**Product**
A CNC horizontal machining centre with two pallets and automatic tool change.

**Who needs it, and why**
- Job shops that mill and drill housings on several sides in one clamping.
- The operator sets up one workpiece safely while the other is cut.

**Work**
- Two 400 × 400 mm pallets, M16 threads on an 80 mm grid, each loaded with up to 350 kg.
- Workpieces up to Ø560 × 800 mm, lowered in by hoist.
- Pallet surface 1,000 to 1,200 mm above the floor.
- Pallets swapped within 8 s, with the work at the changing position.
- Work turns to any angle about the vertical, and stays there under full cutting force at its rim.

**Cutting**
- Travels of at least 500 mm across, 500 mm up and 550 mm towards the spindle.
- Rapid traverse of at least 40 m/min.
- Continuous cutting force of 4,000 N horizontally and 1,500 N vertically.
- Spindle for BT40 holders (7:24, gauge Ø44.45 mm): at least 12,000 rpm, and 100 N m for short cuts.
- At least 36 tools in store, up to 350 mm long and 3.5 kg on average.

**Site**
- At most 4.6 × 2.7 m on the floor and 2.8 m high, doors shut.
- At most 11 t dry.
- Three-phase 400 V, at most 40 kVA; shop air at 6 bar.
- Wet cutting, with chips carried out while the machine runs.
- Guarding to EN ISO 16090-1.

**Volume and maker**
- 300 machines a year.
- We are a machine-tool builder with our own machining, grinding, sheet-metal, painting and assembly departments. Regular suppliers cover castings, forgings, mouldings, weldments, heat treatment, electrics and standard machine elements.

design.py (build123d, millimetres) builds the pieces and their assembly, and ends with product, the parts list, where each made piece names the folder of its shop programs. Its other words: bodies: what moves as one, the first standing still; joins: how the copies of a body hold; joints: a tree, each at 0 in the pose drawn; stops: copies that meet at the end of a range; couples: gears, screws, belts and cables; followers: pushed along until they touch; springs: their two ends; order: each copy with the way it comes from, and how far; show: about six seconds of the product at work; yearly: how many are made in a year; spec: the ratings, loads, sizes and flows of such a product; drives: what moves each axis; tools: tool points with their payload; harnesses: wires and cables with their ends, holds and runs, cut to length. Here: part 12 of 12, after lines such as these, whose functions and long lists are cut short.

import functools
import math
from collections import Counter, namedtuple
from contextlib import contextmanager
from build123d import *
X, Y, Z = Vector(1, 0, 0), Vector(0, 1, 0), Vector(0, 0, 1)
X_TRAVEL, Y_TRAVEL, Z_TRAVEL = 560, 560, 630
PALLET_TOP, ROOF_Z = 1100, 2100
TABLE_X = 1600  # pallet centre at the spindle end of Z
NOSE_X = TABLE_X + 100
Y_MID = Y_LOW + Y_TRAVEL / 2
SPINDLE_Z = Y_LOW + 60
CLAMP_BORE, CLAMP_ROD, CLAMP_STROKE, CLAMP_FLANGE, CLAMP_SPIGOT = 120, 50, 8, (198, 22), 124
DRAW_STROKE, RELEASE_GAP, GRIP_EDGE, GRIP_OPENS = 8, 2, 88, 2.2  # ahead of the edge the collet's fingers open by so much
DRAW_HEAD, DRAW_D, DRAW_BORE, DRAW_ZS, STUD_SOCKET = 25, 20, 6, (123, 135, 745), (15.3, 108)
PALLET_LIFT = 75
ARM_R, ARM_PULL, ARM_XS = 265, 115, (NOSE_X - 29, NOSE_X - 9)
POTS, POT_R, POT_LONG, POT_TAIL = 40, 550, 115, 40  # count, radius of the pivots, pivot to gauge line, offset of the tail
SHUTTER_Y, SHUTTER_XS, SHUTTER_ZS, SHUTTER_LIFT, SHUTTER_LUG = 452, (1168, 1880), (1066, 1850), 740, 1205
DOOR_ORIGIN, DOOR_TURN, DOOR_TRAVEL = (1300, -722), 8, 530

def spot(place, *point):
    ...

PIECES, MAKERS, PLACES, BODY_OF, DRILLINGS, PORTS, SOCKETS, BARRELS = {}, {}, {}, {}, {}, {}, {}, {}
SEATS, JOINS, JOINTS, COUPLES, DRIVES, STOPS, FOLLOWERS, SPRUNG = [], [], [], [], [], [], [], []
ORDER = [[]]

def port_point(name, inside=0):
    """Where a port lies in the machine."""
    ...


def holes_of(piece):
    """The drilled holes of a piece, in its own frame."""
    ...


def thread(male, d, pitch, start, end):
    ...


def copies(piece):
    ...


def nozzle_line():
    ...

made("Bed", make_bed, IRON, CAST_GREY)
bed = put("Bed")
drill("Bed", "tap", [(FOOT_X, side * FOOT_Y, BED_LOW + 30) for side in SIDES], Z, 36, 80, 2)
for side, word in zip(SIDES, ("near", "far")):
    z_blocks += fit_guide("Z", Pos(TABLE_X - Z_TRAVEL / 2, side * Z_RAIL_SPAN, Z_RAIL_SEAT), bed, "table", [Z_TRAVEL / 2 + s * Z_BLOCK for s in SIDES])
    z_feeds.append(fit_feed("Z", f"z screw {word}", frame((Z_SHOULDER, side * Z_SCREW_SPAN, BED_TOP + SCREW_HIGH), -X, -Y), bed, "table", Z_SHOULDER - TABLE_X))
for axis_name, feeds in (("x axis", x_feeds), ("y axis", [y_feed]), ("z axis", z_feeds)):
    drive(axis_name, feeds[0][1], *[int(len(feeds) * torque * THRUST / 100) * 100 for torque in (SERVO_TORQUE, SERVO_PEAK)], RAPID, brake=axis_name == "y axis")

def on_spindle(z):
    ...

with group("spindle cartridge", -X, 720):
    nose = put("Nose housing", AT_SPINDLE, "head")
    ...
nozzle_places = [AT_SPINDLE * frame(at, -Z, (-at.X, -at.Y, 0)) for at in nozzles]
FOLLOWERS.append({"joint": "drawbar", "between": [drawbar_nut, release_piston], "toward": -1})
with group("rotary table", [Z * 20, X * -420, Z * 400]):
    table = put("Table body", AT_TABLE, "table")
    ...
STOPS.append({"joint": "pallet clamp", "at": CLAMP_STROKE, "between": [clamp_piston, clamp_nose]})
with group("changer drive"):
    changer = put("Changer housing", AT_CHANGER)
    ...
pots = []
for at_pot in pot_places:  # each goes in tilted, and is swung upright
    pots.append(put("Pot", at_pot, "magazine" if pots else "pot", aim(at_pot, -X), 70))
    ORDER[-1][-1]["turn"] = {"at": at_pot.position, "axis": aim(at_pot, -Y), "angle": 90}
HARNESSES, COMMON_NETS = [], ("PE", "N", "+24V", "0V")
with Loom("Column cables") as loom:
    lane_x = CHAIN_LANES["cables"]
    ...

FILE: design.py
# ======== Threads

# Bought units carry the threads that their screws go into, and made pieces those for fittings.
for piece_name, entry in PIECES.items():
    holes = holes_of(piece_name) if "bought" in entry else DRILLINGS.get(piece_name, [])
    tapped = [thread(False, hole.d, hole.pitch, hole.mouth, hole.mouth + hole.way * hole.depth) for hole in holes if hole.kind == "tap"]
    if tapped:
        entry["threads"] = entry.get("threads", []) + tapped

if __name__ == "__main__":
    assembly = Compound(children=[
        *copies("Bed"),  # Bed
        *copies("Column"),  # Column
        *copies("Saddle"),  # Saddle
        *copies("Drive bracket"),  # Drive bracket
        *copies("Nut housing"),  # Nut housing
        *copies("Tail block"),  # Tail block
        *copies("Levelling wedge"),  # Levelling wedge
        *copies("Levelling foot"),  # Levelling foot
        *copies("Support housing"),  # Support housing
        *copies("Support inner"),  # Support inner
        *copies("Screw lock nut"),  # Screw lock nut
        *copies("Coupling"),  # Coupling
        *copies("Long buffer"),  # Long buffer
        *copies("Short buffer"),  # Short buffer
        *copies("Dowel pin"),  # Dowel pin
        *copies("Oil distributor"),  # Oil distributor
        *copies("Taper plug"),  # Taper plug
        *copies("Proximity switch"),  # Proximity switch
        *copies("Speed sensor"),  # Speed sensor
        *copies("Ram switch"),  # Ram switch
        *copies("Tail bearing outer"),  # Tail bearing outer
        *copies("Tail bearing inner"),  # Tail bearing inner
        *copies("Feed servo case"),  # Feed servo case
        *copies("Feed servo shaft"),  # Feed servo shaft
        *copies("Braked servo case"),  # Braked servo case
        *copies("Braked servo shaft"),  # Braked servo shaft
        *copies("Guide block"),  # Guide block
        *copies("Ball nut"),  # Ball nut
        *copies("X rail"),  # X rail
        *copies("Ball screw 710"),  # Ball screw 710
        *copies("Y rail"),  # Y rail
        *copies("Z rail"),  # Z rail
        *copies("Ball screw 780"),  # Ball screw 780
        *copies("Cap screw M20x55"),  # Cap screw M20x55
        *copies("Cap screw M12x40"),  # Cap screw M12x40
        *copies("Cap screw M10x40"),  # Cap screw M10x40
        *copies("Cap screw M8x25"),  # Cap screw M8x25
        *copies("Cap screw M6x20"),  # Cap screw M6x20
        *copies("Cap screw M12x60"),  # Cap screw M12x60
        *copies("Head"),  # Head
        *copies("Spindle shaft"),  # Spindle shaft
        *copies("Drive key"),  # Drive key
        *copies("Nose housing"),  # Nose housing
        *copies("Nose cap"),  # Nose cap
        *copies("Inner spacer"),  # Inner spacer
        *copies("Outer spacer"),  # Outer spacer
        *copies("Motor jacket"),  # Motor jacket
        *copies("Stator core"),  # Stator core
        *copies("Stator winding"),  # Stator winding
        *copies("Rotor core"),  # Rotor core
        *copies("Rotor cage"),  # Rotor cage
        *copies("Rear housing"),  # Rear housing
        *copies("Encoder wheel"),  # Encoder wheel
        *copies("Release cylinder"),  # Release cylinder
        *copies("Release piston"),  # Release piston
        *copies("Cylinder cap"),  # Cylinder cap
        *copies("Drawbar"),  # Drawbar
        *copies("Signal ring"),  # Signal ring
        *copies("Disc spring stack"),  # Disc spring stack
        *copies("Front bearing outer"),  # Front bearing outer
        *copies("Front bearing inner"),  # Front bearing inner
        *copies("Rear bearing outer"),  # Rear bearing outer
        *copies("Rear bearing inner"),  # Rear bearing inner
        *copies("Front lock nut"),  # Front lock nut
        *copies("Rear lock nut"),  # Rear lock nut
        *copies("Drawbar nut"),  # Drawbar nut
        *copies("Gripper"),  # Gripper
        *copies("Union housing"),  # Union housing
        *copies("Union rotor"),  # Union rotor
        *copies("Coolant nozzle"),  # Coolant nozzle
        *copies("Motor gland"),  # Motor gland
        *copies("Tool"),  # Tool
        *copies("O-ring 9.5x2"),  # O-ring 9.5x2
        *copies("O-ring 35.5x3"),  # O-ring 35.5x3
        *copies("O-ring 79.5x3"),  # O-ring 79.5x3
        *copies("O-ring 178.5x3"),  # O-ring 178.5x3
        *copies("Saddle shield"),  # Saddle shield
        *copies("X cover frame"),  # X cover frame
        *copies("X cover plate"),  # X cover plate
        *copies("Y cover plate"),  # Y cover plate
        *copies("Head shield"),  # Head shield
        *copies("Shield post"),  # Shield post
        *copies("Button screw M5x10"),  # Button screw M5x10
        *copies("Cap screw M8x200"),  # Cap screw M8x200
        *copies("Splash wall"),  # Splash wall
        *copies("Splash wall post"),  # Splash wall post
        *copies("Cap screw M10x25"),  # Cap screw M10x25
        *copies("Table body"),  # Table body
        *copies("Turntable"),  # Turntable
        *copies("Table skirt"),  # Table skirt
        *copies("Brake drum"),  # Brake drum
        *copies("Brake sleeve"),  # Brake sleeve
        *copies("Clamp piston"),  # Clamp piston
        *copies("Clamp nose"),  # Clamp nose
        *copies("Clamp jaw"),  # Clamp jaw
        *copies("Cone"),  # Cone
        *copies("Cone bush"),  # Cone bush
        *copies("Pallet stud"),  # Pallet stud
        *copies("Pallet"),  # Pallet
        *copies("Pallet plug"),  # Pallet plug
        *copies("Table motor stator"),  # Table motor stator
        *copies("Table motor rotor"),  # Table motor rotor
        *copies("Table bearing outer"),  # Table bearing outer
        *copies("Table bearing inner"),  # Table bearing inner
        *copies("Table seal"),  # Table seal
        *copies("Clamp spring stack"),  # Clamp spring stack
        *copies("Rotary joint housing"),  # Rotary joint housing
        *copies("Rotary joint rotor"),  # Rotary joint rotor
        *copies("Table socket"),  # Table socket
        *copies("Rail cover"),  # Rail cover
        *copies("O-ring 310.5x3"),  # O-ring 310.5x3
        *copies("O-ring 114.5x3"),  # O-ring 114.5x3
        *copies("Cap screw M5x10"),  # Cap screw M5x10
        *copies("O-ring 49.5x4"),  # O-ring 49.5x4
        *copies("O-ring 118.5x3"),  # O-ring 118.5x3
        *copies("Cap screw M8x90"),  # Cap screw M8x90
        *copies("Changer housing"),  # Changer housing
        *copies("Changer post"),  # Changer post
        *copies("Swing gear"),  # Swing gear
        *copies("Swing rack"),  # Swing rack
        *copies("Ram floor"),  # Ram floor
        *copies("Lift ram"),  # Lift ram
        *copies("Ram gland"),  # Ram gland
        *copies("Piston seal"),  # Piston seal
        *copies("Rod seal"),  # Rod seal
        *copies("Rack cap"),  # Rack cap
        *copies("Lift valve"),  # Lift valve
        *copies("Fork"),  # Fork
        *copies("Partition skin"),  # Partition skin
        *copies("Header"),  # Header
        *copies("Set-up stand"),  # Set-up stand
        *copies("Locating pin"),  # Locating pin
        *copies("Post bearing outer"),  # Post bearing outer
        *copies("Post bearing inner"),  # Post bearing inner
        *copies("Gear key"),  # Gear key
        *copies("Feather key"),  # Feather key
        *copies("Swing cylinder"),  # Swing cylinder
        *copies("Swing cylinder rod"),  # Swing cylinder rod
        *copies("Magazine bracket"),  # Magazine bracket
        *copies("Magazine wheel"),  # Magazine wheel
        *copies("Magazine axle"),  # Magazine axle
        *copies("Index gear"),  # Index gear
        *copies("Index pinion"),  # Index pinion
        *copies("Pot"),  # Pot
        *copies("Tilt fork"),  # Tilt fork
        *copies("Arm post"),  # Arm post
        *copies("Tool arm"),  # Tool arm
        *copies("Grip key"),  # Grip key
        *copies("Grip plunger"),  # Grip plunger
        *copies("Lock pin"),  # Lock pin
        *copies("Plunger spring"),  # Plunger spring
        *copies("Pot keeper"),  # Pot keeper
        *copies("Pot guide ring"),  # Pot guide ring
        *copies("Guide ring post"),  # Guide ring post
        *copies("Magazine drive plate"),  # Magazine drive plate
        *copies("Wheel bearing outer"),  # Wheel bearing outer
        *copies("Wheel bearing inner"),  # Wheel bearing inner
        *copies("Cam unit"),  # Cam unit
        *copies("Spline sleeve"),  # Spline sleeve
        *copies("Arm shaft"),  # Arm shaft
        *copies("Index motor case"),  # Index motor case
        *copies("Index motor shaft"),  # Index motor shaft
        *copies("Motor key"),  # Motor key
        *copies("Tilt cylinder"),  # Tilt cylinder
        *copies("Tilt cylinder rod"),  # Tilt cylinder rod
        *copies("Cap screw M6x16"),  # Cap screw M6x16
        *copies("Cap screw M8x110"),  # Cap screw M8x110
        *copies("Set screw M8x10"),  # Set screw M8x10
        *copies("Button screw M4x10"),  # Button screw M4x10
        *copies("Near conveyor side"),  # Near conveyor side
        *copies("Far conveyor side"),  # Far conveyor side
        *copies("Belt track"),  # Belt track
        *copies("Belt hold-down"),  # Belt hold-down
        *copies("Take-up slide"),  # Take-up slide
        *copies("Drum bush"),  # Drum bush
        *copies("Conveyor pan"),  # Conveyor pan
        *copies("Conveyor hood"),  # Conveyor hood
        *copies("Hatch cover"),  # Hatch cover
        *copies("Conveyor lug"),  # Conveyor lug
        *copies("Chute grille"),  # Chute grille
        *copies("Trough seal"),  # Trough seal
        *copies("Head drum"),  # Head drum
        *copies("Tail drum"),  # Tail drum
        *copies("Chain wheel"),  # Chain wheel
        *copies("Chip belt"),  # Chip belt
        *copies("Conveyor motor"),  # Conveyor motor
        *copies("Conveyor motor hub"),  # Conveyor motor hub
        *copies("Cap screw M8x60"),  # Cap screw M8x60
        *copies("Drain spout"),  # Drain spout
        *copies("Coolant tank"),  # Coolant tank
        *copies("Spout seal"),  # Spout seal
        *copies("Tank wall"),  # Tank wall
        *copies("Tank end"),  # Tank end
        *copies("Tank lid"),  # Tank lid
        *copies("Tank screen"),  # Tank screen
        *copies("Level gauge"),  # Level gauge
        *copies("Flood pump"),  # Flood pump
        *copies("Spindle pump"),  # Spindle pump
        *copies("Hydraulic power pack"),  # Hydraulic power pack
        *copies("Spindle chiller"),  # Spindle chiller
        *copies("Front outrigger"),  # Front outrigger
        *copies("Side outrigger"),  # Side outrigger
        *copies("Short outrigger"),  # Short outrigger
        *copies("Cover outrigger"),  # Cover outrigger
        *copies("Long outrigger"),  # Long outrigger
        *copies("Magazine outrigger"),  # Magazine outrigger
        *copies("Rear outrigger"),  # Rear outrigger
        *copies("Pan post"),  # Pan post
        *copies("Near cable tray"),  # Near cable tray
        *copies("Far cable tray"),  # Far cable tray
        *copies("Z energy chain"),  # Z energy chain
        *copies("Table arm"),  # Table arm
        *copies("Rear cable tray"),  # Rear cable tray
        *copies("X energy chain"),  # X energy chain
        *copies("Saddle arm"),  # Saddle arm
        *copies("Head carrier"),  # Head carrier
        *copies("Y energy chain"),  # Y energy chain
        *copies("Near chip pan"),  # Near chip pan
        *copies("Far chip pan"),  # Far chip pan
        *copies("Bulkhead"),  # Bulkhead
        *copies("Near belt rail"),  # Near belt rail
        *copies("Far belt rail"),  # Far belt rail
        *copies("Header hub"),  # Header hub
        *copies("Partition pane"),  # Partition pane
        *copies("Partition window frame"),  # Partition window frame
        *copies("Partition strip"),  # Partition strip
        *copies("Left fork wing"),  # Left fork wing
        *copies("Right fork wing"),  # Right fork wing
        *copies("Tool wall"),  # Tool wall
        *copies("Shutter"),  # Shutter
        *copies("Shutter wiper"),  # Shutter wiper
        *copies("Shutter guide"),  # Shutter guide
        *copies("Shutter lug"),  # Shutter lug
        *copies("Shutter cylinder shelf"),  # Shutter cylinder shelf
        *copies("Shutter cylinder"),  # Shutter cylinder
        *copies("Shutter carriage"),  # Shutter carriage
        *copies("Shutter hood"),  # Shutter hood
        *copies("Shutter apron"),  # Shutter apron
        *copies("Pan flashing"),  # Pan flashing
        *copies("Pivot socket"),  # Pivot socket
        *copies("Pivot pin"),  # Pivot pin
        *copies("Door interlock"),  # Door interlock
        *copies("Handle"),  # Handle
        *copies("Door tongue"),  # Door tongue
        *copies("Partition jamb"),  # Partition jamb
        *copies("Near set-up wall"),  # Near set-up wall
        *copies("Near set-up skirt"),  # Near set-up skirt
        *copies("Side pane"),  # Side pane
        *copies("Far set-up wall"),  # Far set-up wall
        *copies("Far set-up skirt"),  # Far set-up skirt
        *copies("Rail bar"),  # Rail bar
        *copies("Drip tray"),  # Drip tray
        *copies("Front apron"),  # Front apron
        *copies("Stop button"),  # Stop button
        *copies("Lock nut M22"),  # Lock nut M22
        *copies("Front door pane"),  # Front door pane
        *copies("Left set-up door"),  # Left set-up door
        *copies("Right set-up door"),  # Right set-up door
        *copies("Front lintel"),  # Front lintel
        *copies("Magazine apron"),  # Magazine apron
        *copies("Magazine door"),  # Magazine door
        *copies("Magazine lintel"),  # Magazine lintel
        *copies("Magazine wall"),  # Magazine wall
        *copies("Rear corner wall"),  # Rear corner wall
        *copies("Rear wall"),  # Rear wall
        *copies("Lubricator"),  # Lubricator
        *copies("Air unit"),  # Air unit
        *copies("Magazine skirt"),  # Magazine skirt
        *copies("Rear corner skirt"),  # Rear corner skirt
        *copies("Rear skirt"),  # Rear skirt
        *copies("Ledge panel"),  # Ledge panel
        *copies("Ledge skirt"),  # Ledge skirt
        *copies("Sill panel"),  # Sill panel
        *copies("Recess skirt"),  # Recess skirt
        *copies("Corner cover"),  # Corner cover
        *copies("Corner skirt"),  # Corner skirt
        *copies("Diagram plate"),  # Diagram plate
        *copies("Sill plate"),  # Sill plate
        *copies("Door frame"),  # Door frame
        *copies("Operator door"),  # Operator door
        *copies("Door track"),  # Door track
        *copies("Door runner"),  # Door runner
        *copies("Cap screw M4x16"),  # Cap screw M4x16
        *copies("Pendant wall"),  # Pendant wall
        *copies("Fixture stand"),  # Fixture stand
        *copies("Fixture plate"),  # Fixture plate
        *copies("Fixture hood"),  # Fixture hood
        *copies("Swivel socket"),  # Swivel socket
        *copies("Swivel pin"),  # Swivel pin
        *copies("Screen"),  # Screen
        *copies("Pendant box"),  # Pendant box
        *copies("Pendant end"),  # Pendant end
        *copies("Pendant back"),  # Pendant back
        *copies("Pendant tab"),  # Pendant tab
        *copies("Pendant stop"),  # Pendant stop
        *copies("Top keys"),  # Top keys
        *copies("Top board"),  # Top board
        *copies("Top bezel"),  # Top bezel

        *copies("Screen keys"),  # Screen keys
        *copies("Screen board"),  # Screen board
        *copies("Screen bezel"),  # Screen bezel
        *copies("Keyboard keys"),  # Keyboard keys
        *copies("Keyboard board"),  # Keyboard board
        *copies("Keyboard bezel"),  # Keyboard bezel
        *copies("Operator keys"),  # Operator keys
        *copies("Operator board"),  # Operator board
        *copies("Operator bezel"),  # Operator bezel
        *copies("Upper side bezel"),  # Upper side bezel
        *copies("Middle side bezel"),  # Middle side bezel
        *copies("Lower side bezel"),  # Lower side bezel
        *copies("Stop collar"),  # Stop collar
        *copies("Handwheel"),  # Handwheel
        *copies("Override knob"),  # Override knob
        *copies("Mode key switch"),  # Mode key switch
        *copies("Start button"),  # Start button
        *copies("Hold button"),  # Hold button
        *copies("Power on button"),  # Power on button
        *copies("Power off button"),  # Power off button
        *copies("Door key switch"),  # Door key switch
        *copies("Pointer stick"),  # Pointer stick
        *copies("Pendant strip"),  # Pendant strip
        *copies("Post cover"),  # Post cover
        *copies("Post floor"),  # Post floor
        *copies("Set-up roof"),  # Set-up roof
        *copies("Tower base"),  # Tower base
        *copies("Tower green lens"),  # Tower green lens
        *copies("Tower clear lens"),  # Tower clear lens
        *copies("Tower red lens"),  # Tower red lens
        *copies("Loading lid"),  # Loading lid
        *copies("Post bush"),  # Post bush
        *copies("Chamber roof"),  # Chamber roof
        *copies("Roof rib"),  # Roof rib
        *copies("Mist port plate"),  # Mist port plate
        *copies("Splash wall angle"),  # Splash wall angle
        *copies("Flood lamp"),  # Flood lamp
        *copies("Shower nozzle"),  # Shower nozzle
        *copies("Lock nut M25"),  # Lock nut M25
        *copies("Magazine roof"),  # Magazine roof
        *copies("Rear roof"),  # Rear roof
        *copies("Door pane"),  # Door pane
        *copies("Skylight"),  # Skylight
        *copies("Door lock"),  # Door lock
        *copies("Roof box"),  # Roof box
        *copies("Lamp bracket"),  # Lamp bracket
        *copies("Tube lamp"),  # Tube lamp
        *copies("Shower valve"),  # Shower valve
        *copies("Hose elbow"),  # Hose elbow
        *copies("Shower hose"),  # Shower hose
        *copies("Cabinet shell"),  # Cabinet shell
        *copies("Cabinet side"),  # Cabinet side
        *copies("Cabinet plinth"),  # Cabinet plinth
        *copies("Cabinet threshold"),  # Cabinet threshold
        *copies("Cabinet header"),  # Cabinet header
        *copies("Cabinet floor"),  # Cabinet floor
        *copies("Cabinet top"),  # Cabinet top
        *copies("Mounting plate"),  # Mounting plate
        *copies("Cabinet cooler"),  # Cabinet cooler
        *copies("Rear cable entry"),  # Rear cable entry
        *copies("Side cable entry"),  # Side cable entry
        *copies("Cabinet seal"),  # Cabinet seal
        *copies("Door edge seal"),  # Door edge seal
        *copies("Cover strip"),  # Cover strip
        *copies("Cover strip packer"),  # Cover strip packer
        *copies("Cabinet foot boss"),  # Cabinet foot boss
        *copies("Long DIN rail"),  # Long DIN rail
        *copies("Short DIN rail"),  # Short DIN rail
        *copies("Lower duct"),  # Lower duct
        *copies("Upper duct"),  # Upper duct
        *copies("Riser duct"),  # Riser duct
        *copies("Controller"),  # Controller
        *copies("Changer amplifier"),  # Changer amplifier
        *copies("Y and B amplifier"),  # Y and B amplifier
        *copies("Z amplifier"),  # Z amplifier
        *copies("X amplifier"),  # X amplifier
        *copies("Spindle amplifier"),  # Spindle amplifier
        *copies("Supply module"),  # Supply module
        *copies("Main breaker"),  # Main breaker
        *copies("Line reactor"),  # Line reactor
        *copies("Input and output rack"),  # Input and output rack
        *copies("Safety relay"),  # Safety relay
        *copies("Control supply"),  # Control supply
        *copies("Circuit breakers"),  # Circuit breakers
        *copies("Motor starters"),  # Motor starters
        *copies("Main contactor"),  # Main contactor
        *copies("Terminal strip"),  # Terminal strip
        *copies("Disconnect switch"),  # Disconnect switch
        *copies("Left cabinet door"),  # Left cabinet door
        *copies("Right cabinet door"),  # Right cabinet door
        *copies("Tablet holder"),  # Tablet holder
        *copies("Cabinet latch"),  # Cabinet latch
        *copies("Latch handle"),  # Latch handle
        *copies("Latch tongue"),  # Latch tongue
        *copies("Cabinet key switch"),  # Cabinet key switch
        *copies("Small socket cover"),  # Small socket cover
        *copies("Large socket cover"),  # Large socket cover
        *copies("Rating plate"),  # Rating plate
        *copies("Supply gland"),  # Supply gland
        *copies("Tie mount"),  # Tie mount
        *copies("Push-in fitting"),  # Push-in fitting
        *copies("Hose union"),  # Hose union
    ])

product = {
    "name": "Horizontal machining centre",
    "yearly": 300,

    "pieces": PIECES,
    "bodies": {body: [copy for copy in BODY_OF if BODY_OF[copy] == body] for body in dict.fromkeys(BODY_OF.values())},
    "joins": JOINS,
    "joints": sorted(JOINTS, key=lambda entry: ["frame", "table", "saddle", entry["on"]].index(entry["on"])),
    "couples": COUPLES,
    "followers": FOLLOWERS,
    "springs": SPRUNG,
    "stops": STOPS,
    "drives": DRIVES,
    "tools": [{"on": inner_pallet, "at": [TABLE_X, 0, PALLET_TOP], "payload_kg": 400}, {"on": spindle, "at": [NOSE_X, 0, SPINDLE_Z], "payload_kg": 8}],
    "order": ORDER[0],
    # Supplies and what they feed; the cables leave the cabinet by its rear and its side entry.
    # 400 V three-phase 63 A, from the disconnect switch by the main breaker, contactor and reactor: supply module, and its amplifiers for the spindle
    #   (10 mm2), X and Z (two each), Y and B (2.5 mm2) and magazine (1 mm2), each with a screened encoder cable, Y and magazine with a brake;
    #   motor starters for cam unit, conveyor, two coolant pumps, power pack and chiller (1.5 mm2).
    # 230 V, from one phase and neutral: flood lamp and cabinet cooler (1 mm2).
    # 24 V 20 A, from the control supply: controller, pendant, and by the input and output rack the oil, air and coolant valves, switches,
    #   lubricator, tube lamp and signal tower; stop buttons and door interlocks on the safety relay.
    "harnesses": HARNESSES,
    "show": [
        {"move": {"operator door": DOOR_TRAVEL}, "seconds": 0.5},
        {"move": {"x axis": -200, "y axis": 420, "z axis": 380, "b axis": 90, "spindle": 1080}, "seconds": 1},
        {"move": {"x axis": 60, "y axis": -40, "z axis": 60, "b axis": 180, "spindle": 2160}, "seconds": 0.9},
        {"move": {"x axis": X_TRAVEL / 2, "y axis": Y_MID - SPINDLE_Z, "z axis": 0, "spindle": 2250, "shutter": SHUTTER_LIFT, "tilt fork": 2 * POT_TAIL}, "seconds": 0.9, "steady": True},
        {"move": {"arm turn": 90, "tool release": DRAW_STROKE + RELEASE_GAP}, "seconds": 0.25},
        {"move": {"arm pull": ARM_PULL}, "seconds": 0.2},
        {"move": {"arm turn": 270}, "seconds": 0.4},
        {"move": {"arm pull": 0}, "seconds": 0.2},
        {"move": {"arm turn": 180, "tool release": 0, "pallet clamp": CLAMP_STROKE}, "seconds": 0.25},
        {"move": {"shutter": 0, "tilt fork": 0, "x axis": 0, "pallet lift": PALLET_LIFT, "operator door": 0}, "seconds": 0.9, "steady": True},
        {"move": {"pallet swing": 180, "magazine": 90, "conveyor": 90, "left set-up door": 100, "right set-up door": 100}, "seconds": 1.2},
    ],
    "spec": {
        "grams": 9_600_000,  # without coolant and oil
        "size": [4180, 2430, 2490],  # over conveyor, handles and Y motor
        "work": [{"drive": name, "by": "motor", "out": name, "travel": travel, "newtons": newtons}
                 for name, travel, newtons in (("x axis", X_TRAVEL, 5000), ("y axis", Y_TRAVEL, 2500), ("z axis", Z_TRAVEL, 5000))],
        "volts": 400,
        "watts": 35000,
        "flows": [{"of": "oil", "bar": 3, "in": port_point("cooling oil in", 3), "out": port_point("cooling oil out", 3), "bore": 4},
                  {"of": "coolant", "bar": 15, "in": port_point("spindle coolant", 3), "out": on_spindle(STUD_SOCKET[1] + 3).position, "bore": 5},
                  *[{"of": "coolant", "bar": 2, "in": port_point(line, 3), "out": spot(at, *nozzle_line()[-1]), "bore": 3} for line, at in zip(("far coolant", "near coolant"), nozzle_places)]],
        "mates": [[spindle, "BT40 spindle"], [pots[0], "BT40 pot"], [bed, "rail bed 45"], ["Nut housing-1", "nut housing 40"], ["Drive bracket-1", "servo 130 input"]],
        "loads": [{"on": spindle, "newtons": 5000, "way": X, "at": [NOSE_X, 0, SPINDLE_Z]}, {"in": changer, "bar": 50}],
    },
}
